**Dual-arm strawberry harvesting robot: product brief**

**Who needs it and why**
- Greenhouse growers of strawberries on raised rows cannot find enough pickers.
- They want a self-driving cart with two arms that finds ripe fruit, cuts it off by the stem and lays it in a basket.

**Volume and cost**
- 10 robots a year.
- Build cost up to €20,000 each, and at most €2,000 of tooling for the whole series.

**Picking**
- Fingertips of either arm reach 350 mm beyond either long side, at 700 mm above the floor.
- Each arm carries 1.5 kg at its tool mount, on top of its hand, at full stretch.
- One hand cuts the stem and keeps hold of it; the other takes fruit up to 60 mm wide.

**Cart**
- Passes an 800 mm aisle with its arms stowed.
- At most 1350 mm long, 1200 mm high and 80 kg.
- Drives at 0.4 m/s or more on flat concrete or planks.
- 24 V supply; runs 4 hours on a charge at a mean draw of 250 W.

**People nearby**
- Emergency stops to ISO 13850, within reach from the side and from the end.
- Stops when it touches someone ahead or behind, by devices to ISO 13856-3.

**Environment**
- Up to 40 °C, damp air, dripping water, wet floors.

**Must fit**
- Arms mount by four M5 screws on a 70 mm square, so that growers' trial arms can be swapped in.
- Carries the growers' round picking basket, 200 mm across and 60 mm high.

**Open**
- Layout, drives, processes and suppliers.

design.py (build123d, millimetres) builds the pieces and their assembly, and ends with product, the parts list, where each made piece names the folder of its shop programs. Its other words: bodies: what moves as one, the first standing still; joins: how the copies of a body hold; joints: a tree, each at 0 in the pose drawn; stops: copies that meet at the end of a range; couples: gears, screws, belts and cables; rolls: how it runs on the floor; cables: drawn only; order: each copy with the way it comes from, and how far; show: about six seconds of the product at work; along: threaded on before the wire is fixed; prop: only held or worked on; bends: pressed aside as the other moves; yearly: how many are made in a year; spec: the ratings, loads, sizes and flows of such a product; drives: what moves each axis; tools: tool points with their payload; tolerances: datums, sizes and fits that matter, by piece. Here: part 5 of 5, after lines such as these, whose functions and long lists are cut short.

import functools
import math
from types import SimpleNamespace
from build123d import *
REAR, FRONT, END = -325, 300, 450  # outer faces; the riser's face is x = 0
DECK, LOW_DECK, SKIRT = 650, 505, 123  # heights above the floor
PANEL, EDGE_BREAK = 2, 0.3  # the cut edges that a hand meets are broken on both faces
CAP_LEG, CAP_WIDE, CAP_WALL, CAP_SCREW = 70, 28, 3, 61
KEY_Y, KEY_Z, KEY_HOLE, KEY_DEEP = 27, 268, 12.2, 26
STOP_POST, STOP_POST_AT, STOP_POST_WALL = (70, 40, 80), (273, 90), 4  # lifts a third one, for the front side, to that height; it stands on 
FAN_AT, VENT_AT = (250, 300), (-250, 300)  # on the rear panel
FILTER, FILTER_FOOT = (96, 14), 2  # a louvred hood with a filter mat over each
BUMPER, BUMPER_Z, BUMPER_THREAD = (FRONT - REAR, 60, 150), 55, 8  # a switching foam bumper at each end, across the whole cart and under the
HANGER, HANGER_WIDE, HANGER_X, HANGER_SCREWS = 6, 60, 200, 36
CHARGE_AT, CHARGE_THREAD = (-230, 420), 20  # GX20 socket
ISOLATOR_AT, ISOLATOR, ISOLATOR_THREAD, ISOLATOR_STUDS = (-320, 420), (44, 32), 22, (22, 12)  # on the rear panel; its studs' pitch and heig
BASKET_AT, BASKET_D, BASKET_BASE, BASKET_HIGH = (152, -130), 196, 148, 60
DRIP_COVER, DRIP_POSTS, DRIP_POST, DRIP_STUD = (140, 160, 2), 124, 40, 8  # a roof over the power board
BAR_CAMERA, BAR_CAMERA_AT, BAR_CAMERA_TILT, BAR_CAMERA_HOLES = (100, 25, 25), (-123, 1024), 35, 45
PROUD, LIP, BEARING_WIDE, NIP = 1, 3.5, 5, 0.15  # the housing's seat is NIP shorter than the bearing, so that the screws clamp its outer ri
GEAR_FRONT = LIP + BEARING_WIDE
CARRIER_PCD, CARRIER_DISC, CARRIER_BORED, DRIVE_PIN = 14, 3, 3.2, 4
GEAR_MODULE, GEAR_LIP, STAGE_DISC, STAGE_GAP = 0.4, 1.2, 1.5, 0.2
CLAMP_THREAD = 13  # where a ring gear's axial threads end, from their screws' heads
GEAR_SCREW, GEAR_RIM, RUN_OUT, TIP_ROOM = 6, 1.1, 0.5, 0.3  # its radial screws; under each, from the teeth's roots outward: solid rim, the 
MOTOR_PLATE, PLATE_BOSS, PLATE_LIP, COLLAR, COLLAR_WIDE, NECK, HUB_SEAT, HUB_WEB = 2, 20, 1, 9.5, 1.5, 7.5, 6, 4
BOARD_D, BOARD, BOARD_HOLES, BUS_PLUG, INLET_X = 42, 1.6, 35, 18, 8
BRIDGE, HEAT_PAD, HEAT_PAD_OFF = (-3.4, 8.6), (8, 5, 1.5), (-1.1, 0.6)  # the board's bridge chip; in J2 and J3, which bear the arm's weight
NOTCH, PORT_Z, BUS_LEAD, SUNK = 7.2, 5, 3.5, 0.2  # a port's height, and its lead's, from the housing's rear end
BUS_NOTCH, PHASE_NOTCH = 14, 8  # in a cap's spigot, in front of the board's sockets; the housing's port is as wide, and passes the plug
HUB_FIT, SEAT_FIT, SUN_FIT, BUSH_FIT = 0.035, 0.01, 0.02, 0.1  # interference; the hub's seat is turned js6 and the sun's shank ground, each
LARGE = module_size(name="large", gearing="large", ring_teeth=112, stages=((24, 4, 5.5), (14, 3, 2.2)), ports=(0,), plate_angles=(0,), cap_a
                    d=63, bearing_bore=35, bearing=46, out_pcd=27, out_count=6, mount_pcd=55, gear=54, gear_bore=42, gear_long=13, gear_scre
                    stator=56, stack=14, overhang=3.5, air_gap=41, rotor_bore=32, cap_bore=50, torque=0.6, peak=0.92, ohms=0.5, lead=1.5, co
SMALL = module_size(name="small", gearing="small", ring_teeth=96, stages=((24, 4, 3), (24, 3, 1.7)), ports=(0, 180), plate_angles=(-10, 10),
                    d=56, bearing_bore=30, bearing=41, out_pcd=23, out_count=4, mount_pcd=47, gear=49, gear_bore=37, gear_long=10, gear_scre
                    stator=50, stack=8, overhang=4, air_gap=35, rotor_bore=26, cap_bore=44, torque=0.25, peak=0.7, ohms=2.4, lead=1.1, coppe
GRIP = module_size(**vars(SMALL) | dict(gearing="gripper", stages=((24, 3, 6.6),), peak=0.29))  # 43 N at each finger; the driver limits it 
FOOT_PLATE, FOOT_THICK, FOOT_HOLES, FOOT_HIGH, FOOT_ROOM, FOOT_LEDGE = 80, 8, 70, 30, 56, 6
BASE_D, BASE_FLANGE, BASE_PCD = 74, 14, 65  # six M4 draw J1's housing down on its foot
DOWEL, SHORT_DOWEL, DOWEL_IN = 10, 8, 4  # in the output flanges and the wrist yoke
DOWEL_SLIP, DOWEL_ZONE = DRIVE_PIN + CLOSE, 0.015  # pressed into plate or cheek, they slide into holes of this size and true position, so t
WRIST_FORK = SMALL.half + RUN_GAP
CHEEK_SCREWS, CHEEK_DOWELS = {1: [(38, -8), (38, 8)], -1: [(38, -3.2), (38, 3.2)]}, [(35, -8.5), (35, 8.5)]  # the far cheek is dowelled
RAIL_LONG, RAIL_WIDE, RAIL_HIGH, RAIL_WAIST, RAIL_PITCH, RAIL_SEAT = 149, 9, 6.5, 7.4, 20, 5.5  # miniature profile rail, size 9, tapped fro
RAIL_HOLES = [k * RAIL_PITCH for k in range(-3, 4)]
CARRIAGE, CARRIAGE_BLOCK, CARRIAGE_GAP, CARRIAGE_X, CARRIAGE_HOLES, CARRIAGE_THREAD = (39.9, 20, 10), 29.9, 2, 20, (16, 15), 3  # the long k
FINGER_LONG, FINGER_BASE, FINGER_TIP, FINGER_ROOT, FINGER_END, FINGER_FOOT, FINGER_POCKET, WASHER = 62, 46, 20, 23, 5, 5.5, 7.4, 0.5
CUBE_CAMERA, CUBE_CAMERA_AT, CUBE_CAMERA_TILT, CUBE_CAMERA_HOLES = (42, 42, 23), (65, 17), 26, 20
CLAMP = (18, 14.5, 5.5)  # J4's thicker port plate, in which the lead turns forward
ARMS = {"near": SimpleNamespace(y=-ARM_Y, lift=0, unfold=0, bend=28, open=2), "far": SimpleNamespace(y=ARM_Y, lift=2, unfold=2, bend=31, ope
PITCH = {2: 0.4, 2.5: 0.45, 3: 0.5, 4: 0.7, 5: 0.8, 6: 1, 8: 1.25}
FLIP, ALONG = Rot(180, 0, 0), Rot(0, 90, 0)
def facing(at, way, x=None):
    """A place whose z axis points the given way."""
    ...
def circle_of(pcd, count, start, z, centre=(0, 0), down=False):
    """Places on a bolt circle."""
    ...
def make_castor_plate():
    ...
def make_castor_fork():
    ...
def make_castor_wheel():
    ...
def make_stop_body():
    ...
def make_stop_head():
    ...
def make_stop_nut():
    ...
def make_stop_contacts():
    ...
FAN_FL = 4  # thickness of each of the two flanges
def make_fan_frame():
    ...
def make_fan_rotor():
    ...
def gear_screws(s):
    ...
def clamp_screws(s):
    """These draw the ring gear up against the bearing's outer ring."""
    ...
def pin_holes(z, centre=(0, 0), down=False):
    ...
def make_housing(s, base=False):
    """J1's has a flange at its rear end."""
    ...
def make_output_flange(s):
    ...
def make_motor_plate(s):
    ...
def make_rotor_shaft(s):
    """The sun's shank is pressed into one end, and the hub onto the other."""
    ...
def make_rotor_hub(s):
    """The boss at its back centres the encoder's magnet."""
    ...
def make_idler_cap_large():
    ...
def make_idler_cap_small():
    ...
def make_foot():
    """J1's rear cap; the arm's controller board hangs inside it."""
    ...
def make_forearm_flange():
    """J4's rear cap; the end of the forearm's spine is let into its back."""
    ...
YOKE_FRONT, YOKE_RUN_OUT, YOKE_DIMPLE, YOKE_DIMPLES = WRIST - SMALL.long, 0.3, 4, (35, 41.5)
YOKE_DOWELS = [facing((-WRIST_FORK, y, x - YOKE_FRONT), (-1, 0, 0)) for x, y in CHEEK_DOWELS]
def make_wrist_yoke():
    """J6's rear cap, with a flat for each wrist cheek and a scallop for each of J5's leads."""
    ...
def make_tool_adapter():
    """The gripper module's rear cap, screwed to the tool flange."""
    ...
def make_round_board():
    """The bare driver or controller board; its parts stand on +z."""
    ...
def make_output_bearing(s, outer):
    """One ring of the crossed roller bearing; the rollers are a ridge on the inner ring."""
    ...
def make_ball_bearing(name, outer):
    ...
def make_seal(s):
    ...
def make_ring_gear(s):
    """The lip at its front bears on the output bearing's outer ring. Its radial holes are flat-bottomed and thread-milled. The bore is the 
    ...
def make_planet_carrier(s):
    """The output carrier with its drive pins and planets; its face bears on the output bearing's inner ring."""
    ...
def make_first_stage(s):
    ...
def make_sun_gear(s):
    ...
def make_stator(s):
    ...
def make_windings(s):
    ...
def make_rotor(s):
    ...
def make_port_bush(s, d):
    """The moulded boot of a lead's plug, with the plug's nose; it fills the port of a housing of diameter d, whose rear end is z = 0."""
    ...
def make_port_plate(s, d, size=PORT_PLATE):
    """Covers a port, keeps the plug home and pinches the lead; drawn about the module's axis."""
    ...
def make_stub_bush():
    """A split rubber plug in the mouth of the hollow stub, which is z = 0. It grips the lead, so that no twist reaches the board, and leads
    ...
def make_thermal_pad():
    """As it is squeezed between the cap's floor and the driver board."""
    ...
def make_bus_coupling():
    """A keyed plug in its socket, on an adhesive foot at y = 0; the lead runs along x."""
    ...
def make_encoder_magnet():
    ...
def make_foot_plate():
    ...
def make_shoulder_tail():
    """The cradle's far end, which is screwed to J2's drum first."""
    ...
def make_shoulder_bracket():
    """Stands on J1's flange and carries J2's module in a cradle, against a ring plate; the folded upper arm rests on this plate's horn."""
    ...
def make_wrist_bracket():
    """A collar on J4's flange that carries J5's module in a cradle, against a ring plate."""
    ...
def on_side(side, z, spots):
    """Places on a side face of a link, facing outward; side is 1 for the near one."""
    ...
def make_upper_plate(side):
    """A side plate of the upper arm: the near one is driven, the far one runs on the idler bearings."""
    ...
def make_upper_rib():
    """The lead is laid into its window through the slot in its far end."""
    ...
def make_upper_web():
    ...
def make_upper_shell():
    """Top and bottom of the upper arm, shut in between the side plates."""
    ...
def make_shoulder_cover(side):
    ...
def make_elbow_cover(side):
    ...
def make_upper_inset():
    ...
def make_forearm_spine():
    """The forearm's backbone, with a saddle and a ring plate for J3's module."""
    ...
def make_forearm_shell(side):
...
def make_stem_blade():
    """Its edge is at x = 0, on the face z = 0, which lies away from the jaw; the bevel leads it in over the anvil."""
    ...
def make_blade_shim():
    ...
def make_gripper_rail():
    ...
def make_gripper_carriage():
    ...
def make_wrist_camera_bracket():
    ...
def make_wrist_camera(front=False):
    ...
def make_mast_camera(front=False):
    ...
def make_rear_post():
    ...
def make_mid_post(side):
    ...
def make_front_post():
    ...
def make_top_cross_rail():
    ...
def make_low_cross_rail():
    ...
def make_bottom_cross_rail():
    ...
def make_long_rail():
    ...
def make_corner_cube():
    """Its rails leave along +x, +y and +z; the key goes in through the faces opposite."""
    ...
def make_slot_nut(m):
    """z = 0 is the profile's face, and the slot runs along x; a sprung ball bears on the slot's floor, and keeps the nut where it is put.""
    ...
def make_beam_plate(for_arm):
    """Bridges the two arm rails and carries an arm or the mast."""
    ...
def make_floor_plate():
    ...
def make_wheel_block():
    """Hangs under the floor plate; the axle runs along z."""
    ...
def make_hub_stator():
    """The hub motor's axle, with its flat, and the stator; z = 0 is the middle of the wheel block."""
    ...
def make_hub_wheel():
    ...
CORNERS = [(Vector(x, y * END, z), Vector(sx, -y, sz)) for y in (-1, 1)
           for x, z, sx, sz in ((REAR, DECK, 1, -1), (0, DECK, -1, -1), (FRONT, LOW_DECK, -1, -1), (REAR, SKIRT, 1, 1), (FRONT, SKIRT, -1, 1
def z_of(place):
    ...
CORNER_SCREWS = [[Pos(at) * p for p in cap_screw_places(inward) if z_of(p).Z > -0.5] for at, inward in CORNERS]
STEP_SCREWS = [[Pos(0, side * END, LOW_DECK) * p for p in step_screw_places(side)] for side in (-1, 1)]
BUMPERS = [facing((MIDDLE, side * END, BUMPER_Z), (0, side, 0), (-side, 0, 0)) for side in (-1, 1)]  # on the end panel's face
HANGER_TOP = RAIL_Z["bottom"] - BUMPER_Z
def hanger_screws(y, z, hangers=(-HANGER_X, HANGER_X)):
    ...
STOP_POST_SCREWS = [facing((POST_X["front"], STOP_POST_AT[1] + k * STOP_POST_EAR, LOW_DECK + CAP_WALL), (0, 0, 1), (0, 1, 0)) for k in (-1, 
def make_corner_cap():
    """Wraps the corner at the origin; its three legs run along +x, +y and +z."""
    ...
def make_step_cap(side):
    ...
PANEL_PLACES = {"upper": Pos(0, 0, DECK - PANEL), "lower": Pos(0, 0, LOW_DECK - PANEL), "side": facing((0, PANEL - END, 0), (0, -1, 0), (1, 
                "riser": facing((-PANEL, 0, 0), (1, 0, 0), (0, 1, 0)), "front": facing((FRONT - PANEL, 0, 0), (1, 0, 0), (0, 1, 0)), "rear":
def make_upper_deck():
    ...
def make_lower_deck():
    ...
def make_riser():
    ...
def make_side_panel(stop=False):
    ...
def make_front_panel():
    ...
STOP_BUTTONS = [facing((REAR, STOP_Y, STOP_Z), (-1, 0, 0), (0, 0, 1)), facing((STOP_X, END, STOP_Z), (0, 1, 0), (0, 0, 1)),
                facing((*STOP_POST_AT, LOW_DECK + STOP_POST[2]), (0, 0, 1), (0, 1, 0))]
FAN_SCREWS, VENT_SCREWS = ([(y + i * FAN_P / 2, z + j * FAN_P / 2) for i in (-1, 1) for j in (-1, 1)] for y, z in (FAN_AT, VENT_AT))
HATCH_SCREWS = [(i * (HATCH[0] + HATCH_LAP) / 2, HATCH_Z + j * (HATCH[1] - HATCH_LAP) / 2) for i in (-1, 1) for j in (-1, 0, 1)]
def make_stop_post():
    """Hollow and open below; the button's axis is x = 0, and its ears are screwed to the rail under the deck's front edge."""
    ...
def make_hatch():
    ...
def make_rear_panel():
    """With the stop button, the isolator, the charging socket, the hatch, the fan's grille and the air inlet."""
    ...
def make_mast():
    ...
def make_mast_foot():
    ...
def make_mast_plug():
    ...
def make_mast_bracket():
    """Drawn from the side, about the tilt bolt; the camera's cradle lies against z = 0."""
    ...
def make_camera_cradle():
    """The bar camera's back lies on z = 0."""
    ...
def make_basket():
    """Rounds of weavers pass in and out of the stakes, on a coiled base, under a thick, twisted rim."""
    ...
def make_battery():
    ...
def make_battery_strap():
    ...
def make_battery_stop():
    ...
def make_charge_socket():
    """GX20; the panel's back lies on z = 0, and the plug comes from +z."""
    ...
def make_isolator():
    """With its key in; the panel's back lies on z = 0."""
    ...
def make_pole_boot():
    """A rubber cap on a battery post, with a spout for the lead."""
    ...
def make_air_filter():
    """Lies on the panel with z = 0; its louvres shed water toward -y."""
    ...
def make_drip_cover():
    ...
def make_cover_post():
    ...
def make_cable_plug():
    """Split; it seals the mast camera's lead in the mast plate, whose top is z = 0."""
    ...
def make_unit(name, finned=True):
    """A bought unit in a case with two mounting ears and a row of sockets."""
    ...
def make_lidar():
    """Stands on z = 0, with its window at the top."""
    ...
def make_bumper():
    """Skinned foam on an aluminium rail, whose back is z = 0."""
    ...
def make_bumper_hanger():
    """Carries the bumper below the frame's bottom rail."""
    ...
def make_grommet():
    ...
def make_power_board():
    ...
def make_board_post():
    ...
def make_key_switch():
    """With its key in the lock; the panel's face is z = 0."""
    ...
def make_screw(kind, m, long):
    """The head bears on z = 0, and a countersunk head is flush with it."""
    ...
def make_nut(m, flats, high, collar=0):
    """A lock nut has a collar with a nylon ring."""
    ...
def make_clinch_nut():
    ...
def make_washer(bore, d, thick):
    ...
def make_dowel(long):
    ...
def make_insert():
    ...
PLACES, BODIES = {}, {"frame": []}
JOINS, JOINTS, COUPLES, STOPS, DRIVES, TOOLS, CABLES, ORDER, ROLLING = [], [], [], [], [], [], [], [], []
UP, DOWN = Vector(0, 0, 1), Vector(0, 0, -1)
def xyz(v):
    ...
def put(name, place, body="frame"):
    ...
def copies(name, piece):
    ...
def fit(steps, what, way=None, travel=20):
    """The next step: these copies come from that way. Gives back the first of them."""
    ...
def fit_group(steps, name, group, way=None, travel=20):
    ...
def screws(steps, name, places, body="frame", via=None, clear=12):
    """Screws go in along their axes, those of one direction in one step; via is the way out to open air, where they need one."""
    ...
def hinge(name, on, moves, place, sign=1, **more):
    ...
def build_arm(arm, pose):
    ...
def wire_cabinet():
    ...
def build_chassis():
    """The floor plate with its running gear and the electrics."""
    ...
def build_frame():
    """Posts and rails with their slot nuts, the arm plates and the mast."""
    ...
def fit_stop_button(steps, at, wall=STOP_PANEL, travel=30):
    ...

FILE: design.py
def build_covers():
    """Panels with their switches and fan, caps, and the basket."""
    fit(ORDER, put("Side panel", PANEL_PLACES["side"]), (0, -1, 0), 10)
    steps = []
    fit(steps, put("Stop panel", Pos(0, 2 * END - PANEL) * PANEL_PLACES["side"]))
    fit_stop_button(steps, STOP_BUTTONS[1])
    fit_group(ORDER, "far end panel", steps, (0, 1, 0), 50)
    steps = []
    rear = fit(steps, put("Rear panel", PANEL_PLACES["rear"]))
    nuts = [put("Clinch nut", PANEL_PLACES["rear"] * Pos(*p, PANEL)) for p in HATCH_SCREWS]
    fit(steps, nuts, (1, 0, 0), 5)
    JOINS.extend([nut, rear, "press"] for nut in nuts)
    for name, spot in (("Charge socket", CHARGE_AT), ("Isolator", ISOLATOR_AT)):
        at = PANEL_PLACES["rear"] * Pos(*spot, PANEL) * FLIP
        fit(steps, put(name, at), (1, 0, 0), 35)
        fit(steps, put(f"{name} nut", at * Pos(0, 0, PANEL)), (-1, 0, 0), 35)
    fit_stop_button(steps, STOP_BUTTONS[0])
    fan = PANEL_PLACES["rear"] * Pos(*FAN_AT, PANEL)
    fit(steps, [put("Fan frame", fan), put("Fan rotor", fan, "fan")], z_of(fan), 5)
    hinge("fan", "frame", "fan", fan)
    outside = lambda spot, off=0: PANEL_PLACES["rear"] * Pos(*spot, -off) * Rot(0, 180, 0)
    fit(steps, [put("Air filter", outside(spot)) for spot in (FAN_AT, VENT_AT)], (-1, 0, 0), 5)
    screws(steps, "Button screw M4x16", [outside(spot, FILTER_FOOT) for spot in FAN_SCREWS])
    screws(steps, "Button screw M4x12", [outside(spot, FILTER_FOOT) for spot in VENT_SCREWS])
    fit(steps, [put("Lock nut M4", PANEL_PLACES["rear"] * Pos(*spot, PANEL)) for spot in VENT_SCREWS], (1, 0, 0), 10)
    for y, z in FAN_SCREWS:  # the nuts go in between the fan's flanges
        steps.append({"put": [put("Lock nut M4", PANEL_PLACES["rear"] * Pos(y, z, PANEL + FAN_FL))], "path": [[9, 0, 0], [0, 0, math.copysign(15, z - FAN_AT[1])]]})
    fit_group(ORDER, "rear panel", steps, (-1, 0, 0), 60)
    fit(ORDER, put("Hatch", PANEL_PLACES["rear"] * Pos(0, 0, -PANEL)), (-1, 0, 0), 5)
    screws(ORDER, "Button screw M4x6", [PANEL_PLACES["rear"] * Pos(*p, -PANEL) * FLIP for p in HATCH_SCREWS])
    fit(ORDER, put("Upper deck", PANEL_PLACES["upper"]), (-1, 0, 0), 330)
    deck = fit(ORDER, put("Lower deck", PANEL_PLACES["lower"]), (1, 0, 0), 20)
    fit(ORDER, put("Riser", PANEL_PLACES["riser"]), (1, 0, 0), 20)
    steps = []
    fit(steps, put("Front panel", PANEL_PLACES["front"]))
    locks = [PANEL_PLACES["front"] * Pos(k * KEY_Y, KEY_Z, PANEL) for k in (-1, 1)]
    fit(steps, [put("Key switch", p) for p in locks], (1, 0, 0), 30)
    fit(steps, [put("Key switch nut", p * Pos(0, 0, -PANEL) * FLIP) for p in locks], (-1, 0, 0), 30)
    fit_group(ORDER, "front panel", steps, (1, 0, 0), 30)
    for (at, inward), places in zip(CORNERS, CORNER_SCREWS):
        across = (inward.X, 0, 0) if inward.X * inward.Y * inward.Z > 0 else (0, inward.Y, 0)
        fit(ORDER, put("Corner cap", facing(at, (0, 0, inward.Z), across)), -inward.normalized(), 20)
        screws(ORDER, "Sunk screw M4x12", places)
    for side, name, places in zip((-1, 1), ("near", "far"), STEP_SCREWS):
        fit(ORDER, put(f"Step cap {name}", Pos(0, side * END, LOW_DECK)), (0, side, 0), 30)
        screws(ORDER, "Sunk screw M4x12", places)
    for at, end in zip(BUMPERS, ("near", "far")):
        steps = []
        fit(steps, put("Bumper", at * Pos(0, 0, HANGER)))
        fit(steps, [put("Bumper hanger", at * Pos(k * HANGER_X, 0)) for k in (-1, 1)], -z_of(at), 10)
        screws(steps, "Button screw M4x12", [at * p * FLIP for p in hanger_screws(0, 0)])
        fit_group(ORDER, f"{end} bumper", steps, z_of(at), 10)
        screws(ORDER, "Button screw M4x16", [at * p for p in hanger_screws(HANGER_TOP, HANGER)])
    steps = []
    fit(steps, put("Stop post", Pos(*STOP_POST_AT, LOW_DECK)))
    fit_stop_button(steps, STOP_BUTTONS[2], STOP_POST_WALL, STOP_POST[2] + 10)
    fit_group(ORDER, "front stop", steps, UP, 30)
    screws(ORDER, "Button screw M4x16", [p * Pos(0, 0, HANGER - CAP_WALL) for p in STOP_POST_SCREWS])
    JOINS.append([fit(ORDER, put("Basket", Pos(*BASKET_AT, LOW_DECK)), UP, 10), deck, "rests"])


build_chassis()
build_frame()
for arm_name, arm_pose in ARMS.items():
    build_arm(arm_name, arm_pose)
build_covers()
wire_cabinet()

if __name__ == "__main__":
    assembly = Compound(children=[
        *copies("Housing large", make_housing(LARGE)),  # Housing large
        *copies("Housing base", make_housing(LARGE, base=True)),  # Housing base
        *copies("Output flange large", make_output_flange(LARGE)),  # Output flange large
        *copies("Motor plate large", make_motor_plate(LARGE)),  # Motor plate large
        *copies("Rotor shaft large", make_rotor_shaft(LARGE)),  # Rotor shaft large

        *copies("Rotor hub large", make_rotor_hub(LARGE)),  # Rotor hub large
        *copies("Idler cap large", make_idler_cap_large()),  # Idler cap large
        *copies("Output bearing outer ring large", make_output_bearing(LARGE, True)),  # Output bearing outer ring large
        *copies("Output bearing inner ring large", make_output_bearing(LARGE, False)),  # Output bearing inner ring large
        *copies("Seal large", make_seal(LARGE)),  # Seal large
        *copies("Ring gear large", make_ring_gear(LARGE)),  # Ring gear large
        *copies("Planet carrier large", make_planet_carrier(LARGE)),  # Planet carrier large
        *copies("First stage large", make_first_stage(LARGE)),  # First stage large
        *copies("Sun gear large", make_sun_gear(LARGE)),  # Sun gear large
        *copies("Stator large", make_stator(LARGE)),  # Stator large
        *copies("Windings large", make_windings(LARGE)),  # Windings large
        *copies("Rotor large", make_rotor(LARGE)),  # Rotor large
        *copies("Housing small", make_housing(SMALL)),  # Housing small
        *copies("Output flange small", make_output_flange(SMALL)),  # Output flange small
        *copies("Motor plate small", make_motor_plate(SMALL)),  # Motor plate small
        *copies("Rotor shaft small", make_rotor_shaft(SMALL)),  # Rotor shaft small
        *copies("Rotor hub small", make_rotor_hub(SMALL)),  # Rotor hub small
        *copies("Idler cap small", make_idler_cap_small()),  # Idler cap small
        *copies("Output bearing outer ring small", make_output_bearing(SMALL, True)),  # Output bearing outer ring small
        *copies("Output bearing inner ring small", make_output_bearing(SMALL, False)),  # Output bearing inner ring small
        *copies("Seal small", make_seal(SMALL)),  # Seal small
        *copies("Ring gear small", make_ring_gear(SMALL)),  # Ring gear small
        *copies("Planet carrier small", make_planet_carrier(SMALL)),  # Planet carrier small
        *copies("First stage small", make_first_stage(SMALL)),  # First stage small
        *copies("Sun gear small", make_sun_gear(SMALL)),  # Sun gear small
        *copies("Stator small", make_stator(SMALL)),  # Stator small
        *copies("Windings small", make_windings(SMALL)),  # Windings small
        *copies("Rotor small", make_rotor(SMALL)),  # Rotor small
        *copies("Ring gear gripper", make_ring_gear(GRIP)),  # Ring gear gripper
        *copies("Planet carrier gripper", make_planet_carrier(GRIP)),  # Planet carrier gripper
        *copies("Sun gear gripper", make_sun_gear(GRIP)),  # Sun gear gripper
        *copies("Bearing 685 outer ring", make_ball_bearing("685", True)),  # Bearing 685 outer ring
        *copies("Bearing 685 inner ring", make_ball_bearing("685", False)),  # Bearing 685 inner ring
        *copies("Bearing 688 outer ring", make_ball_bearing("688", True)),  # Bearing 688 outer ring
        *copies("Bearing 688 inner ring", make_ball_bearing("688", False)),  # Bearing 688 inner ring
        *copies("Bearing 6803 outer ring", make_ball_bearing("6803", True)),  # Bearing 6803 outer ring
        *copies("Bearing 6803 inner ring", make_ball_bearing("6803", False)),  # Bearing 6803 inner ring
        *copies("Port bush small", make_port_bush(SMALL, SMALL.d)),  # Port bush small
        *copies("Port bush large", make_port_bush(LARGE, LARGE.d)),  # Port bush large
        *copies("Port bush base", make_port_bush(LARGE, BASE_D)),  # Port bush base
        *copies("Stub bush", make_stub_bush()),  # Stub bush
        *copies("Port plate small", make_port_plate(SMALL, SMALL.d)),  # Port plate small
        *copies("Port plate large", make_port_plate(LARGE, LARGE.d)),  # Port plate large
        *copies("Port plate base", make_port_plate(LARGE, BASE_D)),  # Port plate base
        *copies("Bus coupling", make_bus_coupling()),  # Bus coupling
        *copies("Encoder magnet", make_encoder_magnet()),  # Encoder magnet
        *copies("Thermal pad", make_thermal_pad()),  # Thermal pad
        *copies("Driver board", make_round_board()),  # Driver board
        *copies("Controller board", make_round_board()),  # Controller board
        *copies("Power board", make_power_board()),  # Power board
        *copies("Foot", make_foot()),  # Foot
        *copies("Foot plate", make_foot_plate()),  # Foot plate
        *copies("Shoulder bracket", make_shoulder_bracket()),  # Shoulder bracket
        *copies("Shoulder tail", make_shoulder_tail()),  # Shoulder tail
        *copies("Dowel pin", make_dowel(DOWEL)),  # Dowel pin
        *copies("Short dowel pin", make_dowel(SHORT_DOWEL)),  # Short dowel pin
        *copies("Cable clip", make_cable_clip()),  # Cable clip
        *copies("Upper plate near", make_upper_plate(1)),  # Upper plate near
        *copies("Shoulder cover near", make_shoulder_cover(1)),  # Shoulder cover near
        *copies("Elbow cover near", make_elbow_cover(1)),  # Elbow cover near
        *copies("Forearm shell near", make_forearm_shell(1)),  # Forearm shell near
        *copies("Wrist cheek near", make_wrist_cheek(1)),  # Wrist cheek near
        *copies("Stem sleeve near", make_stem_sleeve(-1)),  # Stem sleeve near
        *copies("Mid post near", make_mid_post(-1)),  # Mid post near
        *copies("Step cap near", make_step_cap(-1)),  # Step cap near
        *copies("Upper plate far", make_upper_plate(-1)),  # Upper plate far
        *copies("Shoulder cover far", make_shoulder_cover(-1)),  # Shoulder cover far
        *copies("Elbow cover far", make_elbow_cover(-1)),  # Elbow cover far
        *copies("Forearm shell far", make_forearm_shell(-1)),  # Forearm shell far
        *copies("Wrist cheek far", make_wrist_cheek(-1)),  # Wrist cheek far
        *copies("Stem sleeve far", make_stem_sleeve(1)),  # Stem sleeve far
        *copies("Mid post far", make_mid_post(1)),  # Mid post far
        *copies("Step cap far", make_step_cap(1)),  # Step cap far
        *copies("Upper rib", make_upper_rib()),  # Upper rib
        *copies("Upper web", make_upper_web()),  # Upper web
        *copies("Upper shell", make_upper_shell()),  # Upper shell
        *copies("Upper inset", make_upper_inset()),  # Upper inset
        *copies("Forearm inset", make_forearm_inset()),  # Forearm inset
        *copies("Forearm spine", make_forearm_spine()),  # Forearm spine
        *copies("Forearm flange", make_forearm_flange()),  # Forearm flange
        *copies("Wrist bracket", make_wrist_bracket()),  # Wrist bracket
        *copies("Wrist yoke", make_wrist_yoke()),  # Wrist yoke
        *copies("Tool adapter", make_tool_adapter()),  # Tool adapter
        *copies("Gripper plate", make_gripper_plate()),  # Gripper plate
        *copies("Pinion", make_pinion()),  # Pinion
        *copies("Rack", make_rack()),  # Rack
        *copies("Finger carrier", make_finger_carrier()),  # Finger carrier
        *copies("Finger", make_finger()),  # Finger
        *copies("Gripper rail", make_gripper_rail()),  # Gripper rail
        *copies("Gripper carriage", make_gripper_carriage()),  # Gripper carriage
        *copies("Tool finger", make_finger(for_tool=True)),  # Tool finger
        *copies("Cable clamp", make_port_plate(SMALL, SMALL.d, CLAMP)),  # Cable clamp
        *copies("Stem jaw", make_stem_jaw()),  # Stem jaw
        *copies("Stem tip", make_stem_tip(-1)),  # Stem tip
        *copies("Stem pad", make_stem_pad()),  # Stem pad
        *copies("Stem blade", make_stem_blade()),  # Stem blade
        *copies("Blade shim", make_blade_shim()),  # Blade shim
        *copies("Stem anvil", make_stem_anvil()),  # Stem anvil
        *copies("Anvil tip", make_stem_tip(1)),  # Anvil tip
        *copies("Insert", make_insert()),  # Insert
        *copies("Wrist camera bracket", make_wrist_camera_bracket()),  # Wrist camera bracket
        *copies("Wrist camera", make_wrist_camera()),  # Wrist camera
        *copies("Wrist camera front", make_wrist_camera(front=True)),  # Wrist camera front
        *copies("Mast camera", make_mast_camera()),  # Mast camera
        *copies("Mast camera front", make_mast_camera(front=True)),  # Mast camera front
        *copies("Mast", make_mast()),  # Mast
        *copies("Mast foot", make_mast_foot()),  # Mast foot
        *copies("Mast plug", make_mast_plug()),  # Mast plug
        *copies("Mast bracket", make_mast_bracket()),  # Mast bracket
        *copies("Camera cradle", make_camera_cradle()),  # Camera cradle
        *copies("Rear post", make_rear_post()),  # Rear post
        *copies("Front post", make_front_post()),  # Front post
        *copies("Top cross rail", make_top_cross_rail()),  # Top cross rail
        *copies("Low cross rail", make_low_cross_rail()),  # Low cross rail
        *copies("Bottom cross rail", make_bottom_cross_rail()),  # Bottom cross rail
        *copies("Long rail", make_long_rail()),  # Long rail
        *copies("Corner cube", make_corner_cube()),  # Corner cube
        *copies("Slot nut M4", make_slot_nut(4)),  # Slot nut M4
        *copies("Slot nut M6", make_slot_nut(6)),  # Slot nut M6
        *copies("Arm plate", make_beam_plate(True)),  # Arm plate
        *copies("Mast plate", make_beam_plate(False)),  # Mast plate
        *copies("Floor plate", make_floor_plate()),  # Floor plate
        *copies("Upper deck", make_upper_deck()),  # Upper deck
        *copies("Lower deck", make_lower_deck()),  # Lower deck
        *copies("Riser", make_riser()),  # Riser
        *copies("Side panel", make_side_panel()),  # Side panel
        *copies("Stop panel", make_side_panel(stop=True)),  # Stop panel
        *copies("Front panel", make_front_panel()),  # Front panel
        *copies("Rear panel", make_rear_panel()),  # Rear panel
        *copies("Hatch", make_hatch()),  # Hatch
        *copies("Corner cap", make_corner_cap()),  # Corner cap
        *copies("Wheel block", make_wheel_block()),  # Wheel block
        *copies("Hub motor stator", make_hub_stator()),  # Hub motor stator
        *copies("Hub motor wheel", make_hub_wheel()),  # Hub motor wheel
        *copies("Castor plate", make_castor_plate()),  # Castor plate
        *copies("Castor fork", make_castor_fork()),  # Castor fork
        *copies("Castor wheel", make_castor_wheel()),  # Castor wheel
        *copies("Battery", make_battery()),  # Battery
        *copies("Battery stop", make_battery_stop()),  # Battery stop
        *copies("Battery strap", make_battery_strap()),  # Battery strap
        *copies("Computer", make_unit("Computer")),  # Computer
        *copies("Converter", make_unit("Converter")),  # Converter
        *copies("Wheel driver", make_unit("Wheel driver")),  # Wheel driver
        *copies("Fuse box", make_unit("Fuse box", finned=False)),  # Fuse box
        *copies("Safety controller", make_unit("Safety controller", finned=False)),  # Safety controller
        *copies("Contactor", make_unit("Contactor", finned=False)),  # Contactor
        *copies("Brake resistor", make_unit("Brake resistor")),  # Brake resistor
        *copies("Lidar", make_lidar()),  # Lidar
        *copies("Bumper", make_bumper()),  # Bumper
        *copies("Bumper hanger", make_bumper_hanger()),  # Bumper hanger
        *copies("Charge socket", make_charge_socket()),  # Charge socket
        *copies("Charge socket nut", make_nut(CHARGE_THREAD, 23, 2)),  # Charge socket nut
        *copies("Isolator", make_isolator()),  # Isolator
        *copies("Isolator nut", make_nut(ISOLATOR_THREAD, 27, 4)),  # Isolator nut
        *copies("Pole boot", make_pole_boot()),  # Pole boot
        *copies("Air filter", make_air_filter()),  # Air filter
        *copies("Drip cover", make_drip_cover()),  # Drip cover
        *copies("Cover post", make_cover_post()),  # Cover post
        *copies("Cable plug", make_cable_plug()),  # Cable plug
        *copies("Board post", make_board_post()),  # Board post
        *copies("Key switch", make_key_switch()),  # Key switch
        *copies("Key switch nut", make_nut(12, 15, 3)),  # Key switch nut
        *copies("Stop button body", make_stop_body()),  # Stop button body
        *copies("Stop button head", make_stop_head()),  # Stop button head
        *copies("Stop button nut", make_stop_nut()),  # Stop button nut
        *copies("Stop button contacts", make_stop_contacts()),  # Stop button contacts
        *copies("Stop post", make_stop_post()),  # Stop post
        *copies("Fan frame", make_fan_frame()),  # Fan frame
        *copies("Fan rotor", make_fan_rotor()),  # Fan rotor
        *copies("Lock nut M4", make_nut(4, 7, 3.2, 1.8)),  # Lock nut M4
        *copies("Lock nut M5", make_nut(5, 8, 4.7, 1.5)),  # Lock nut M5
        *copies("Lock nut M8", make_nut(8, 13, 6.8, 2.4)),  # Lock nut M8
        *copies("Washer M5", make_washer(5.3, 10, 1)),  # Washer M5
        *copies("Washer M3", make_washer(3.2, 7, WASHER)),  # Washer M3
        *copies("Clinch nut", make_clinch_nut()),  # Clinch nut
        *copies("Grommet", make_grommet()),  # Grommet
        *copies("Basket", make_basket()),  # Basket
        *copies("Button screw M3x10", make_screw("Button", 3, 10)),  # Button screw M3x10
        *copies("Button screw M3x4", make_screw("Button", 3, 4)),  # Button screw M3x4
        *copies("Button screw M3x5", make_screw("Button", 3, 5)),  # Button screw M3x5
        *copies("Button screw M3x6", make_screw("Button", 3, 6)),  # Button screw M3x6
        *copies("Button screw M3x8", make_screw("Button", 3, 8)),  # Button screw M3x8
        *copies("Button screw M4x12", make_screw("Button", 4, 12)),  # Button screw M4x12
        *copies("Button screw M4x16", make_screw("Button", 4, 16)),  # Button screw M4x16
        *copies("Button screw M4x6", make_screw("Button", 4, 6)),  # Button screw M4x6
        *copies("Button screw M4x8", make_screw("Button", 4, 8)),  # Button screw M4x8
        *copies("Button screw M8x16", make_screw("Button", 8, 16)),  # Button screw M8x16
        *copies("Button screw M8x20", make_screw("Button", 8, 20)),  # Button screw M8x20
        *copies("Button screw M8x35", make_screw("Button", 8, 35)),  # Button screw M8x35
        *copies("Cap screw M2.5x12", make_screw("Cap", 2.5, 12)),  # Cap screw M2.5x12
        *copies("Cap screw M2.5x16", make_screw("Cap", 2.5, 16)),  # Cap screw M2.5x16
        *copies("Cap screw M2.5x8", make_screw("Cap", 2.5, 8)),  # Cap screw M2.5x8
        *copies("Cap screw M2x3", make_screw("Cap", 2, 3)),  # Cap screw M2x3
        *copies("Cap screw M2x4", make_screw("Cap", 2, 4)),  # Cap screw M2x4
        *copies("Cap screw M3x10", make_screw("Cap", 3, 10)),  # Cap screw M3x10
        *copies("Cap screw M3x12", make_screw("Cap", 3, 12)),  # Cap screw M3x12
        *copies("Cap screw M3x16", make_screw("Cap", 3, 16)),  # Cap screw M3x16
        *copies("Cap screw M4x12", make_screw("Cap", 4, 12)),  # Cap screw M4x12
        *copies("Cap screw M5x16", make_screw("Cap", 5, 16)),  # Cap screw M5x16
        *copies("Cap screw M5x20", make_screw("Cap", 5, 20)),  # Cap screw M5x20
        *copies("Cap screw M5x30", make_screw("Cap", 5, 30)),  # Cap screw M5x30
        *copies("Cap screw M6x14", make_screw("Cap", 6, 14)),  # Cap screw M6x14
        *copies("Cap screw M6x18", make_screw("Cap", 6, 18)),  # Cap screw M6x18
        *copies("Cap screw M8x20", make_screw("Cap", 8, 20)),  # Cap screw M8x20
        *copies("Set screw M6x12", make_screw("Set", 6, 12)),  # Set screw M6x12
        *copies("Sunk screw M2.5x12", make_screw("Sunk", 2.5, 12)),  # Sunk screw M2.5x12
        *copies("Sunk screw M2.5x6", make_screw("Sunk", 2.5, 6)),  # Sunk screw M2.5x6
        *copies("Sunk screw M2x10", make_screw("Sunk", 2, 10)),  # Sunk screw M2x10
        *copies("Sunk screw M2x12", make_screw("Sunk", 2, 12)),  # Sunk screw M2x12
        *copies("Sunk screw M2x14", make_screw("Sunk", 2, 14)),  # Sunk screw M2x14
        *copies("Sunk screw M2x4", make_screw("Sunk", 2, 4)),  # Sunk screw M2x4
        *copies("Sunk screw M2x8", make_screw("Sunk", 2, 8)),  # Sunk screw M2x8
        *copies("Sunk screw M3x10", make_screw("Sunk", 3, 10)),  # Sunk screw M3x10
        *copies("Sunk screw M3x14", make_screw("Sunk", 3, 14)),  # Sunk screw M3x14
        *copies("Sunk screw M3x16", make_screw("Sunk", 3, 16)),  # Sunk screw M3x16
        *copies("Sunk screw M3x8", make_screw("Sunk", 3, 8)),  # Sunk screw M3x8
        *copies("Sunk screw M4x12", make_screw("Sunk", 4, 12)),  # Sunk screw M4x12
        *copies("Sunk screw M4x40", make_screw("Sunk", 4, 40)),  # Sunk screw M4x40
    ])

AL, SHEET_AL, PROFILE_AL = "aluminium 6061-T6", "aluminium 5052-H32", "aluminium 6063-T6"
BLACK_ANODISED, GREY_ANODISED, BLACK_PLASTIC = "#242427 anodised aluminium", "#59595c anodised aluminium", "#1f1f21 plastic"
PANEL_BLACK, CAP_GREY = "#2e282e paint", "#85859a plastic"
STANDARD = {"Cap": "ISO4762", "Button": "ISO7380", "Sunk": "ISO10642", "Set": "ISO4026"}
RAIL_NAME = f"profile rail miniature 9, {RAIL_LONG} long, tapped M3 every {RAIL_PITCH}, with two long carriages, 2.55 kN, 18.6 N m in pitch"
IDLER_NAME = "flanged ball bearing F6803, 17 x 26 x 5, sealed"
WRIST_IDLER_NAME = "ball bearing 685-2RS, 5 x 11 x 5, sealed"
CUBE_NAME, BAR_NAME = "stereo depth camera 42 x 42 x 23, USB 5 V", "stereo depth camera 100 x 25 x 25, USB 5 V"
HUB_NAME = "hub servo motor 140 mm with tyre, encoder and spring-applied brake of 8 N m, 24 V 100 W, 4 N m"
CASTOR_NAME = "swivel castor, top plate 100 x 85, 125 x 37 rubber, 100 kg"
KEY_NAME, STOP_NAME = "key switch 12 mm, on-off, 24 V 4 A", "emergency stop button 22 mm, 40 mm head, twist release, 2 NC"
CHARGE_NAME = "GX20 panel socket, 2 female contacts, 10 A"
FAN_NAME = "axial fan 80 x 80 x 25, 24 V, 64 m3/h"
ISOLATOR_NAME = "battery isolator 22 mm, 48 V 100 A, with removable key, IP65"
BUMPER_NAME = "safety bumper 60 x 150, 625 long, on its rail, two channels, trips within 10 mm, 100 mm of stroke, ISO 13856-3"


def motor_name(s):
    return f"frameless torque motor {s.stator} x {s.stack}, bore {s.rotor_bore}, 24 V, {s.torque} N m, {s.ohms} ohm, leads of {s.copper} mm2, 10k thermistor in the winding"


def boot_name(d):
    return f"moulded end of a 3.5 mm lead: keyed plug, 5 poles, 6.5 A, in a boot {BUS_NOTCH} x {d / 2 - BUS_PLUG:g}"


def reducer_name(s):
    return f"{len(s.stages)}-stage planetary reducer set {s.gear} x {s.gear_long}, module {GEAR_MODULE}, {s.ratio}:1, 12 arcmin"


def bearing_name(s):
    return f"crossed roller bearing {s.bearing_bore} x {s.bearing} x {BEARING_WIDE}"


def threads(places, m, depth, start=0, male=False, pitch=None):
    return [{"male": male, "d": m, "pitch": pitch or PITCH[m], "from": xyz((p * Pos(0, 0, -start)).position), "to": xyz((p * Pos(0, 0, -depth)).position)} for p in places]


def gear_threads(s):
    return threads(gear_screws(s), 2.5, GEAR_SCREW + TIP_ROOM, s.gear_screw_head - s.gear / 2) + threads(clamp_screws(s), 2, CLAMP_THREAD, GEAR_FRONT - PROUD - SUNK)


def made(folder, material, finish):
    return {"folder": folder, "material": material, "finish": finish}


def bought(name, material, finish, grams, tapped_holes=None):
    return {"bought": name, "material": material, "finish": finish, "grams": grams, **({"threads": tapped_holes} if tapped_holes else {})}


def dowel_pattern(datums, mouths, d=DOWEL_SLIP):
    """A piece's datums, its seat first, and the bands of its dowel holes."""
    return {"general": "ISO 2768-mK", "datums": [xyz(at) for at in datums], "features": [{"at": xyz(p.position - z_of(p)), "d": d, "size": "H7", "position": DOWEL_ZONE} for p in mouths]}


def pose(arm, *angles):
    return {f"{arm} J{k}": angle for k, angle in enumerate(angles, 1)}


product = {
    "name": "Dual-arm strawberry harvesting robot",
    "yearly": 10,
    "pieces": {
        "Housing large": made("housing_large", AL, BLACK_ANODISED),
        "Housing base": made("housing_base", AL, BLACK_ANODISED),
        "Output flange large": made("output_flange_large", "aluminium 7075-T6", "aluminium"),
        "Motor plate large": made("motor_plate_large", AL, "aluminium"),
        "Rotor shaft large": made("rotor_shaft_large", "alloy steel 42CrMo4", "steel"),
        "Rotor hub large": made("rotor_hub_large", "aluminium 7075-T6", "aluminium"),
        "Idler cap large": made("idler_cap_large", AL, BLACK_ANODISED),
        "Output bearing outer ring large": bought(bearing_name(LARGE), "bearing steel", "ground steel", 13),
        "Output bearing inner ring large": bought(bearing_name(LARGE), "bearing steel", "ground steel", 12),
        "Seal large": bought(f"shaft seal {LARGE.head} x {LARGE.seal} x 2, NBR", "rubber NBR", "black rubber", 1),
        "Ring gear large": bought(reducer_name(LARGE), "hardened steel", "blackened steel", 78, gear_threads(LARGE)),
        "Planet carrier large": bought(reducer_name(LARGE), "hardened steel", "steel", 68, threads(circle_of(CARRIER_PCD, 3, 0, -GEAR_FRONT), 2.5, CARRIER_DISC)),
        "First stage large": bought(reducer_name(LARGE), "hardened steel", "steel", 27),
        "Sun gear large": bought(reducer_name(LARGE), "hardened steel", "steel", 0.5),
        "Stator large": bought(motor_name(LARGE), "laminated silicon steel", "steel", 102),
        "Windings large": bought(motor_name(LARGE), "copper, potted", "copper", 35),
        "Rotor large": bought(motor_name(LARGE), "steel ring with neodymium magnets", "nickel", 55),
        "Housing small": made("housing_small", AL, BLACK_ANODISED),
        "Output flange small": made("output_flange_small", "aluminium 7075-T6", "aluminium"),
        "Motor plate small": made("motor_plate_small", AL, "aluminium"),
        "Rotor shaft small": made("rotor_shaft_small", "alloy steel 42CrMo4", "steel"),
        "Rotor hub small": made("rotor_hub_small", "aluminium 7075-T6", "aluminium"),
        "Idler cap small": made("idler_cap_small", AL, BLACK_ANODISED),
        "Output bearing outer ring small": bought(bearing_name(SMALL), "bearing steel", "ground steel", 11),
        "Output bearing inner ring small": bought(bearing_name(SMALL), "bearing steel", "ground steel", 11),
        "Seal small": bought(f"shaft seal {SMALL.head} x {SMALL.seal} x 2, NBR", "rubber NBR", "black rubber", 1),
        "Ring gear small": bought(reducer_name(SMALL), "hardened steel", "blackened steel", 57, gear_threads(SMALL)),
        "Planet carrier small": bought(reducer_name(SMALL), "hardened steel", "steel", 34, threads(circle_of(CARRIER_PCD, 3, 0, -GEAR_FRONT), 2.5, CARRIER_DISC)),
        "First stage small": bought(reducer_name(SMALL), "hardened steel", "steel", 17),
        "Sun gear small": bought(reducer_name(SMALL), "hardened steel", "steel", 1),
        "Stator small": bought(motor_name(SMALL), "laminated silicon steel", "steel", 50),
        "Windings small": bought(motor_name(SMALL), "copper, potted", "copper", 31),
        "Rotor small": bought(motor_name(SMALL), "steel ring with neodymium magnets", "nickel", 33),
        "Ring gear gripper": bought(reducer_name(GRIP), "hardened steel", "blackened steel", 57, gear_threads(GRIP)),
        "Planet carrier gripper": bought(reducer_name(GRIP), "hardened steel", "steel", 28, threads(circle_of(CARRIER_PCD, 3, 0, -GEAR_FRONT), 2.5, CARRIER_DISC)),
        "Sun gear gripper": bought(reducer_name(GRIP), "hardened steel", "steel", 3),
        "Bearing 685 outer ring": bought(WRIST_IDLER_NAME, "bearing steel", "ground steel", 1.3),
        "Bearing 685 inner ring": bought(WRIST_IDLER_NAME, "bearing steel", "ground steel", 0.6),
        "Bearing 688 outer ring": {"bought": "BEARING 688"},
        "Bearing 688 inner ring": {"bought": "BEARING 688"},
        "Bearing 6803 outer ring": bought(IDLER_NAME, "bearing steel", "ground steel", 6),
        "Bearing 6803 inner ring": bought(IDLER_NAME, "bearing steel", "ground steel", 3),
        "Port bush small": bought(boot_name(SMALL.d), "rubber EPDM", "black rubber", 0.6),
        "Port bush large": bought(boot_name(LARGE.d), "rubber EPDM", "black rubber", 0.9),
        "Port bush base": bought(boot_name(BASE_D), "rubber EPDM", "black rubber", 1.5),
        "Port plate small": made("port_plate_small", "ASA", BLACK_PLASTIC),
        "Port plate large": made("port_plate_large", "ASA", BLACK_PLASTIC),
        "Port plate base": made("port_plate_base", "ASA", BLACK_PLASTIC),
        "Stub bush": bought("split rubber cable plug 14 x 3.5, angled outlet, for a 3.5 mm lead", "rubber EPDM", "black rubber", 0.5),
        "Bus coupling": bought("keyed wire-to-wire connector, 5 poles, 6.5 A, with adhesive foot", "pa6", "white plastic", 2),
        "Encoder magnet": bought("encoder magnet 6 x 2.5, magnetised across", "neodymium", "nickel", 0.5),
        "Thermal pad": bought("thermal gap pad {} x {} x {}, 6 W/mK, insulating, adhesive on one side".format(*HEAT_PAD), "silicone", "grey rubber", 0.2),
        "Driver board": made("driver_board", "FR4", "green"),
        "Controller board": made("controller_board", "FR4", "green"),
        "Power board": made("power_board", "FR4", "green"),
        "Foot": made("foot", AL, BLACK_ANODISED),
        "Foot plate": made("foot_plate", AL, BLACK_ANODISED),
        "Shoulder bracket": made("shoulder_bracket", AL, BLACK_ANODISED),
        "Shoulder tail": made("shoulder_tail", AL, BLACK_ANODISED),
        "Dowel pin": bought("hardened dowel pin 4 m6 x 10, steel, ISO 8734", "hardened steel, 60 HRC", "ground steel", 1),
        "Short dowel pin": bought("hardened dowel pin 4 m6 x 8, steel, ISO 8734", "hardened steel, 60 HRC", "ground steel", 0.8),
        "Cable clip": bought("adhesive cable clip 10 x 10, for a 4 mm lead", "pa6", "black plastic", 0.3),
        "Upper plate near": made("upper_plate_near", AL, GREY_ANODISED),
        "Shoulder cover near": made("shoulder_cover_near", "ASA", BLACK_PLASTIC),
        "Elbow cover near": made("elbow_cover_near", "ASA", BLACK_PLASTIC),
        "Forearm shell near": made("forearm_shell_near", "ASA", "#9c9ea1 plastic"),
        "Wrist cheek near": made("wrist_cheek_near", AL, BLACK_ANODISED),
        "Stem sleeve near": made("stem_sleeve_near", "PETG", "white plastic"),
        "Mid post near": made("mid_post_near", PROFILE_AL, BLACK_ANODISED),
        "Step cap near": made("step_cap_near", "PETG", CAP_GREY),
        "Upper plate far": made("upper_plate_far", AL, GREY_ANODISED),
        "Shoulder cover far": made("shoulder_cover_far", "ASA", BLACK_PLASTIC),
        "Elbow cover far": made("elbow_cover_far", "ASA", BLACK_PLASTIC),
        "Forearm shell far": made("forearm_shell_far", "ASA", "#9c9ea1 plastic"),
        "Wrist cheek far": made("wrist_cheek_far", AL, BLACK_ANODISED),
        "Stem sleeve far": made("stem_sleeve_far", "PETG", "white plastic"),
        "Mid post far": made("mid_post_far", PROFILE_AL, BLACK_ANODISED),
        "Step cap far": made("step_cap_far", "PETG", CAP_GREY),
        "Upper rib": made("upper_rib", AL, "aluminium"),
        "Upper web": made("upper_web", SHEET_AL, "aluminium"),
        "Upper shell": made("upper_shell", "PETG", "#59595c plastic"),
        "Upper inset": made("upper_inset", "acrylic", BLACK_PLASTIC),
        "Forearm inset": made("forearm_inset", "acrylic", BLACK_PLASTIC),
        "Forearm spine": made("forearm_spine", AL, BLACK_ANODISED),
        "Forearm flange": made("forearm_flange", AL, "aluminium"),
        "Wrist bracket": made("wrist_bracket", AL, BLACK_ANODISED),
        "Wrist yoke": made("wrist_yoke", AL, BLACK_ANODISED),
        "Tool adapter": made("tool_adapter", AL, BLACK_ANODISED),
        "Gripper plate": made("gripper_plate", AL, BLACK_ANODISED),
        "Pinion": made("pinion", "alloy steel 42CrMo4", "blackened steel"),
        "Rack": made("rack", "alloy steel 42CrMo4", "blackened steel"),
        "Finger carrier": made("finger_carrier", AL, BLACK_ANODISED),
        "Finger": made("finger", "PETG", BLACK_PLASTIC),
        "Gripper rail": bought(RAIL_NAME, "bearing steel", "ground steel", 57, threads([Pos(x, 0) * FLIP for x in RAIL_HOLES], 3, RAIL_HIGH)),
        "Gripper carriage": bought(RAIL_NAME, "bearing steel", "ground steel", 26, threads([Pos(-CARRIAGE_X, 0) * p for p in carriage_holes(CARRIAGE[2])], 3, CARRIAGE_THREAD)),
        "Tool finger": made("tool_finger", "PETG", BLACK_PLASTIC),
        "Cable clamp": made("cable_clamp", "ASA", BLACK_PLASTIC),
        "Stem jaw": made("stem_jaw", "stainless steel 420", "stainless steel"),
        "Stem tip": made("stem_tip", "PETG", "white plastic"),
        "Stem pad": made("stem_pad", "rubber EPDM", "white rubber"),
        "Stem blade": made("stem_blade", "stainless steel 420", "stainless steel"),
        "Blade shim": made("blade_shim", "stainless steel 304", "stainless steel"),
        "Stem anvil": made("stem_anvil", "stainless steel 304", "stainless steel"),
        "Anvil tip": made("anvil_tip", "PETG", "white plastic"),
        "Insert": {"bought": "INSERT M3x6"},
        "Wrist camera bracket": made("wrist_camera_bracket", "PETG", BLACK_PLASTIC),
        "Wrist camera": bought(CUBE_NAME, "aluminium", "#d8d8d8 paint", 58, threads(circle_of(CUBE_CAMERA_HOLES, 2, 0, 0, down=True), 3, 5)),
        "Wrist camera front": bought(CUBE_NAME, "glass", BLACK_PLASTIC, 3),
        "Mast camera": bought(BAR_NAME, "aluminium", "#e0e0e0 paint", 68, threads(circle_of(BAR_CAMERA_HOLES, 2, 0, 0, down=True), 3, 5)),
        "Mast camera front": bought(BAR_NAME, "glass", BLACK_PLASTIC, 4),
        "Mast": made("mast", PROFILE_AL, BLACK_ANODISED),
        "Mast foot": made("mast_foot", AL, "aluminium"),
        "Mast plug": bought("square tube plug 30 x 30, wall 3", "LDPE", BLACK_PLASTIC, 3),
        "Mast bracket": made("mast_bracket", "PETG", BLACK_PLASTIC),
        "Camera cradle": made("camera_cradle", "PETG", BLACK_PLASTIC),
        "Rear post": made("rear_post", PROFILE_AL, BLACK_ANODISED),
        "Front post": made("front_post", PROFILE_AL, BLACK_ANODISED),
        "Top cross rail": made("top_cross_rail", PROFILE_AL, BLACK_ANODISED),
        "Low cross rail": made("low_cross_rail", PROFILE_AL, BLACK_ANODISED),
        "Bottom cross rail": made("bottom_cross_rail", PROFILE_AL, BLACK_ANODISED),
        "Long rail": made("long_rail", PROFILE_AL, BLACK_ANODISED),
        "Corner cube": bought("three-way corner cube for 30 series profile", "aluminium", "aluminium", 34),
        "Slot nut M4": bought("T-slot nut with spring ball for 30 series profile, slot 8, M4", "mild steel", "zinc steel", 8, threads([Pos(0, 0, -1)], 4, 5.7)),
        "Slot nut M6": bought("T-slot nut with spring ball for 30 series profile, slot 8, M6", "mild steel", "zinc steel", 8, threads([Pos(0, 0, -1)], 6, 5.7)),
        "Arm plate": made("arm_plate", AL, BLACK_ANODISED),
        "Mast plate": made("mast_plate", AL, BLACK_ANODISED),
        "Floor plate": made("floor_plate", AL, "aluminium"),

        "Upper deck": made("upper_deck", SHEET_AL, PANEL_BLACK),
        "Lower deck": made("lower_deck", SHEET_AL, PANEL_BLACK),
        "Riser": made("riser", SHEET_AL, PANEL_BLACK),
        "Side panel": made("side_panel", SHEET_AL, PANEL_BLACK),
        "Stop panel": made("stop_panel", SHEET_AL, PANEL_BLACK),
        "Front panel": made("front_panel", SHEET_AL, PANEL_BLACK),
        "Rear panel": made("rear_panel", SHEET_AL, PANEL_BLACK),
        "Hatch": made("hatch", SHEET_AL, PANEL_BLACK),
        "Corner cap": made("corner_cap", "PETG", CAP_GREY),
        "Wheel block": made("wheel_block", AL, "aluminium"),
        "Hub motor stator": bought(HUB_NAME, "steel", "steel", 1500),
        "Hub motor wheel": bought(HUB_NAME, "polyurethane", "black rubber", 1100),
        "Castor plate": bought(CASTOR_NAME, "zinc steel", "zinc steel", 304),
        "Castor fork": bought(CASTOR_NAME, "zinc steel", "zinc steel", 430),
        "Castor wheel": bought(CASTOR_NAME, "rubber", "grey", 376),
        "Battery": bought("lithium iron phosphate battery 25.6 V 50 Ah, 50 A, in a sealed case, with protection board, thermistor and handle", "ABS", "dark grey plastic", 11000),
        "Battery stop": made("battery_stop", AL, "aluminium"),
        "Battery strap": made("battery_strap", SHEET_AL, "aluminium"),
        "Computer": bought("embedded graphics computer 19 V 60 W, with USB 3 ports", "aluminium", "dark grey paint", 900),
        "Converter": bought("DC converter 24 V to 19 V 8 A", "aluminium", "aluminium", 290),
        "Wheel driver": bought("two-channel hub servo driver 24 V 2 x 15 A, with two-channel safe torque off and safe brake outputs, USB", "aluminium", "black paint", 400),
        "Fuse box": bought("fuse box with minus bar and cover, 32 V, blade fuses 30 A and 10 A", "pa6", "black plastic", 110),
        "Safety controller": bought("safety controller 24 V, four two-channel inputs, instant and timed outputs, monitored reset, USB", "pa6", "yellow plastic", 350),
        "Contactor": bought("contactor, 24 V DC coil with suppressor, 2 NO and 2 NC poles of 35 A at 24 V DC, mirror contact", "pa6", "grey plastic", 580),
        "Brake resistor": bought("wirewound resistor 0.47 ohm 100 W in an aluminium case", "aluminium", "aluminium", 120),
        "Lidar": bought("lidar 360 degrees, 12 m, USB 5 V", "ABS", "black plastic", 190),
        "Bumper": bought(BUMPER_NAME, "polyurethane foam", "black rubber", 1090, threads([p * FLIP for p in hanger_screws(0, 0)], 4, BUMPER_THREAD)),
        "Bumper hanger": made("bumper_hanger", AL, BLACK_ANODISED),
        "Charge socket": bought(CHARGE_NAME, "zinc alloy, nickel plated", "nickel", 19, threads([FLIP], CHARGE_THREAD, 13, male=True, pitch=1)),
        "Charge socket nut": bought(CHARGE_NAME, "brass, nickel plated", "nickel", 2.4, threads([FLIP], CHARGE_THREAD, 2, pitch=1)),
        "Isolator": bought(ISOLATOR_NAME, "pa6", "red plastic", 110, threads([FLIP], ISOLATOR_THREAD, 14, male=True, pitch=1.5)),
        "Isolator nut": bought(ISOLATOR_NAME, "brass, nickel plated", "nickel", 8, threads([FLIP], ISOLATOR_THREAD, 4, pitch=1.5)),
        "Pole boot": bought("insulating boot for a 16 mm battery post and a 6 mm lead", "rubber EPDM", "black rubber", 2),
        "Air filter": bought("louvred filter with G3 mat for an 80 mm fan, IP54", "ABS", "black plastic", 45),
        "Drip cover": made("drip_cover", "acrylic", "clear"),
        "Cover post": bought(f"male-female hexagon standoff M4 x {DRIP_POST} + {DRIP_STUD}, 7 across flats, brass", "brass", "brass", 14, threads([Pos()], 4, DRIP_STUD, male=True) + threads([Pos(0, 0, DRIP_POST)], 4, DRIP_STUD)),
        "Cable plug": bought("split rubber cable plug for a 16 mm hole and a 4 mm lead", "rubber EPDM", "black rubber", 3),
        "Board post": bought("spacer sleeve 6 x 3.2 x 10", "aluminium", "aluminium", 0.5),
        "Key switch": bought(KEY_NAME, "zinc", "chrome", 22, threads([Pos(0, 0, -0.5)], 12, 9.5, male=True, pitch=1)),
        "Key switch nut": bought(KEY_NAME, "brass", "nickel", 2, threads([Pos(0, 0, 3)], 12, 3, pitch=1)),
        "Stop button body": bought(STOP_NAME, "pa6", "black plastic", 14, threads([Pos(0, 0, -0.5)], 22, 12.5, male=True, pitch=1.5)),
        "Stop button head": bought(STOP_NAME, "pa6", "red plastic", 14),
        "Stop button nut": bought(STOP_NAME, "pa6", "grey plastic", 4, threads([Pos(0, 0, -2)], 22, 6, pitch=1.5)),
        "Stop button contacts": bought(STOP_NAME, "pa6", "grey plastic", 28),
        "Stop post": made("stop_post", "ASA", "yellow plastic"),
        "Fan frame": bought(FAN_NAME, "pbt, glass-filled", "black plastic", 43.5),
        "Fan rotor": bought(FAN_NAME, "pbt, glass-filled", "dark grey plastic", 30),
        "Lock nut M4": {"bought": "ISO10511 M4"},
        "Lock nut M5": {"bought": "ISO7040 M5"},
        "Lock nut M8": {"bought": "ISO7040 M8"},
        "Washer M5": {"bought": "ISO7089 M5"},
        "Washer M3": {"bought": "ISO7089 M3"},
        "Clinch nut": {"bought": "CLINCH M4"},
        "Grommet": bought("rubber grommet for a 16 mm hole, 16 x 10, 6 mm panel", "rubber EPDM", "black rubber", 2),
        "Basket": {**bought("wicker basket 200 x 60", "willow", "#c8733c wood", 80), "prop": True},
        # cap screws are class 12.9, zinc flake; countersunk ones 10.9, black zinc-nickel; the others A2-70; in metal threads all get medium thread locker
        **{name: {"bought": f"{STANDARD[name.split()[0]]} {name.split()[2]}", "finish": {"Cap": "zinc steel", "Sunk": "blackened steel"}.get(name.split()[0], "stainless steel")} for name in PLACES if " screw M" in name},
    },
    "bodies": BODIES,
    "joins": JOINS,  # "glue" in a module is retaining compound; seals, plugs and dowels that are pressed in are drawn at the size of their holes
    "tolerances": {
        **{f"Output flange {s.name}": dowel_pattern([(s.out_pcd / 2, 0, 0), (s.bearing_bore / 2, 0, -LIP - BEARING_WIDE / 2)], pin_holes(0)) for s in (LARGE, SMALL)},
        **{f"Rotor shaft {s.name}": {"general": "ISO 2768-mK", "features": [{"at": xyz(((HUB_SEAT + HUB_FIT) / 2, 0, HUB_WEB / 2 - s.hub_back)), "size": "js6"}]} for s in (LARGE, SMALL)},
        "Wrist cheek far": dowel_pattern([(0, 0, -SMALL.face), *[p.position for p in pin_holes(-SMALL.face - 1)[:2]]], pin_holes(-SMALL.face) + on_side(1, -WRIST_FORK, CHEEK_DOWELS), DRIVE_PIN),
        "Wrist yoke": dowel_pattern([(-WRIST_FORK, 0, CHEEK_DOWELS[0][0] - YOKE_FRONT), *[p.position - z_of(p) for p in YOKE_DOWELS]], YOKE_DOWELS),
    },
    "joints": JOINTS,
    "stops": STOPS,
    "couples": COUPLES,
    "bends": [["Stem pad-1", "Stem pad-2"]],  # the pads meet before the fingers do; they and the long jaws give way
    "drives": DRIVES,
    "tools": TOOLS,
    "rolls": {"along": [0, 1, 0], "wheels": ROLLING},
    # Supply:
    #   battery, 25.6 V 50 A: two 6 mm leads to the fuse box (30 A), where the charging socket joins (10 A), and two on to the power board, the plus through the isolator
    #   standby rail, 24 V 1 A (fuse F5, switched only by the isolator): the logic and the encoder of every joint; asleep, both arms take about 1 W
    #   logic rail, 24 V 5 A (fuse F1, main key): converter, fan and safety controller, which feeds the contactors' coils
    #   19 V 8 A, from the converter: computer; its USB ports, 5 V 0.9 A each: three cameras, lidar, two controller boards, wheel driver, safety controller, each by a 4 mm lead
    #   drive rail, 24 V 30 A (two contactors in series): near arm 6.3 A slow (F2), wheel driver 15 A (F3), far arm 6.3 A slow (F4), each by a 7 mm lead
    #   3.3 V 0.6 A: made on each driver and controller board, from the standby or the drive rail
    # Each arm: controller board, then a 3.5 mm lead with 24 V, standby and CAN from driver board to driver board, J1 to J6 and the gripper;
    #   a 120 ohm link in the last board's free plug ends the bus. The plugs bear 6.5 A. The controller board shares 120 W (4.7 A) among the joints, and 160 W for a second,
    #   so a joint gives its peak torque or its top speed, not both at once.
    # Each joint's motor: the 8 A bridge on its own driver board, by three leads (0.5 mm2 on the large motors); its encoder is the chip under the rotor's magnet.
    #   The board reads the winding's thermistor and the drive rail. From 100 C the arm is folded onto its rests; at 120 C, under 18 V or over 32 V the bridge is put to sleep.
    # Stop: both contacts of each stop button, and each bumper, go to the safety controller, those of the post's button in series with the far end's. By a two-channel 5 mm lead it cuts the wheel driver's torque and drops the wheels' brakes
    #   It has the computer brake the arms, and drops both contactors 0.5 s later (category 1). It watches their mirror contacts, and closes them again only when the drive key is turned off and on.
    # The arms have no holding brakes. On each driver board three transistors short the windings unless the controller holds the bridge awake and the bridge reports no fault;
    #   their gates are fed from the standby rail too. So after a stop, a trip, a reset or a blown fuse, the stretched and laden arm sinks at about 18 degrees a second.
    #   A dropped contactor also lays the brake resistor across the drive rail.
    # The encoders count the rotors' turns through a stop and with the keys off. After the isolator was off, the count starts from the rests of J2 and J3 and the zero marks of the others.
    # Each hub motor, its encoder and its brake: one channel of the wheel driver, by a 6 mm lead through the axle.
    "cables": CABLES,
    "order": ORDER,
    "show": [
        {"move": {"roll": 200, **pose("near", 0, 60, -60, 0, -20, 0), **pose("far", 0, 60, -60, 0, -20, 0), "near grip": 60}, "seconds": 0.8},
        {"move": {**pose("near", -140, 85, -70, 30, -35, -30), **pose("far", 140, 85, -75, -30, -35, 30)}, "seconds": 1.1},
        {"move": {**pose("near", -140, 115, -100, 10, -35, -10), **pose("far", 140, 110, -105, -10, -30, 10)}, "seconds": 0.6},
        {"move": {"near grip": -8.8, "far grip": -75}, "seconds": 0.3},
        {"move": {**pose("near", -130, 75, -70, 0, -20, 0), **pose("far", 130, 75, -75, 0, -15, 90)}, "seconds": 0.6},
        {"move": {**pose("near", 35, 64, -36, 0, 17, 0), **pose("far", 0, 75, -70, 0, 0, 0)}, "seconds": 1.2},
        {"move": {"near grip": 60}, "seconds": 0.3},
        {"move": {**pose("near", -25, 55, -60, 0, 0, 0), **pose("far", -61, 114, -71, 0, -6, 0)}, "seconds": 0.9},
        {"move": {"far grip": 0}, "seconds": 0.3},
    ],
    # the mass is an estimate: two arms of 4.7 kg with their grippers, and 58 kg of cabinet, running gear and battery
    "spec": {"grams": 67400, "volts": 24, "watts": 250, "run_hours": 4, "mates": [["Arm plate-1", f"holes {FOOT_HOLES}"]]},
}
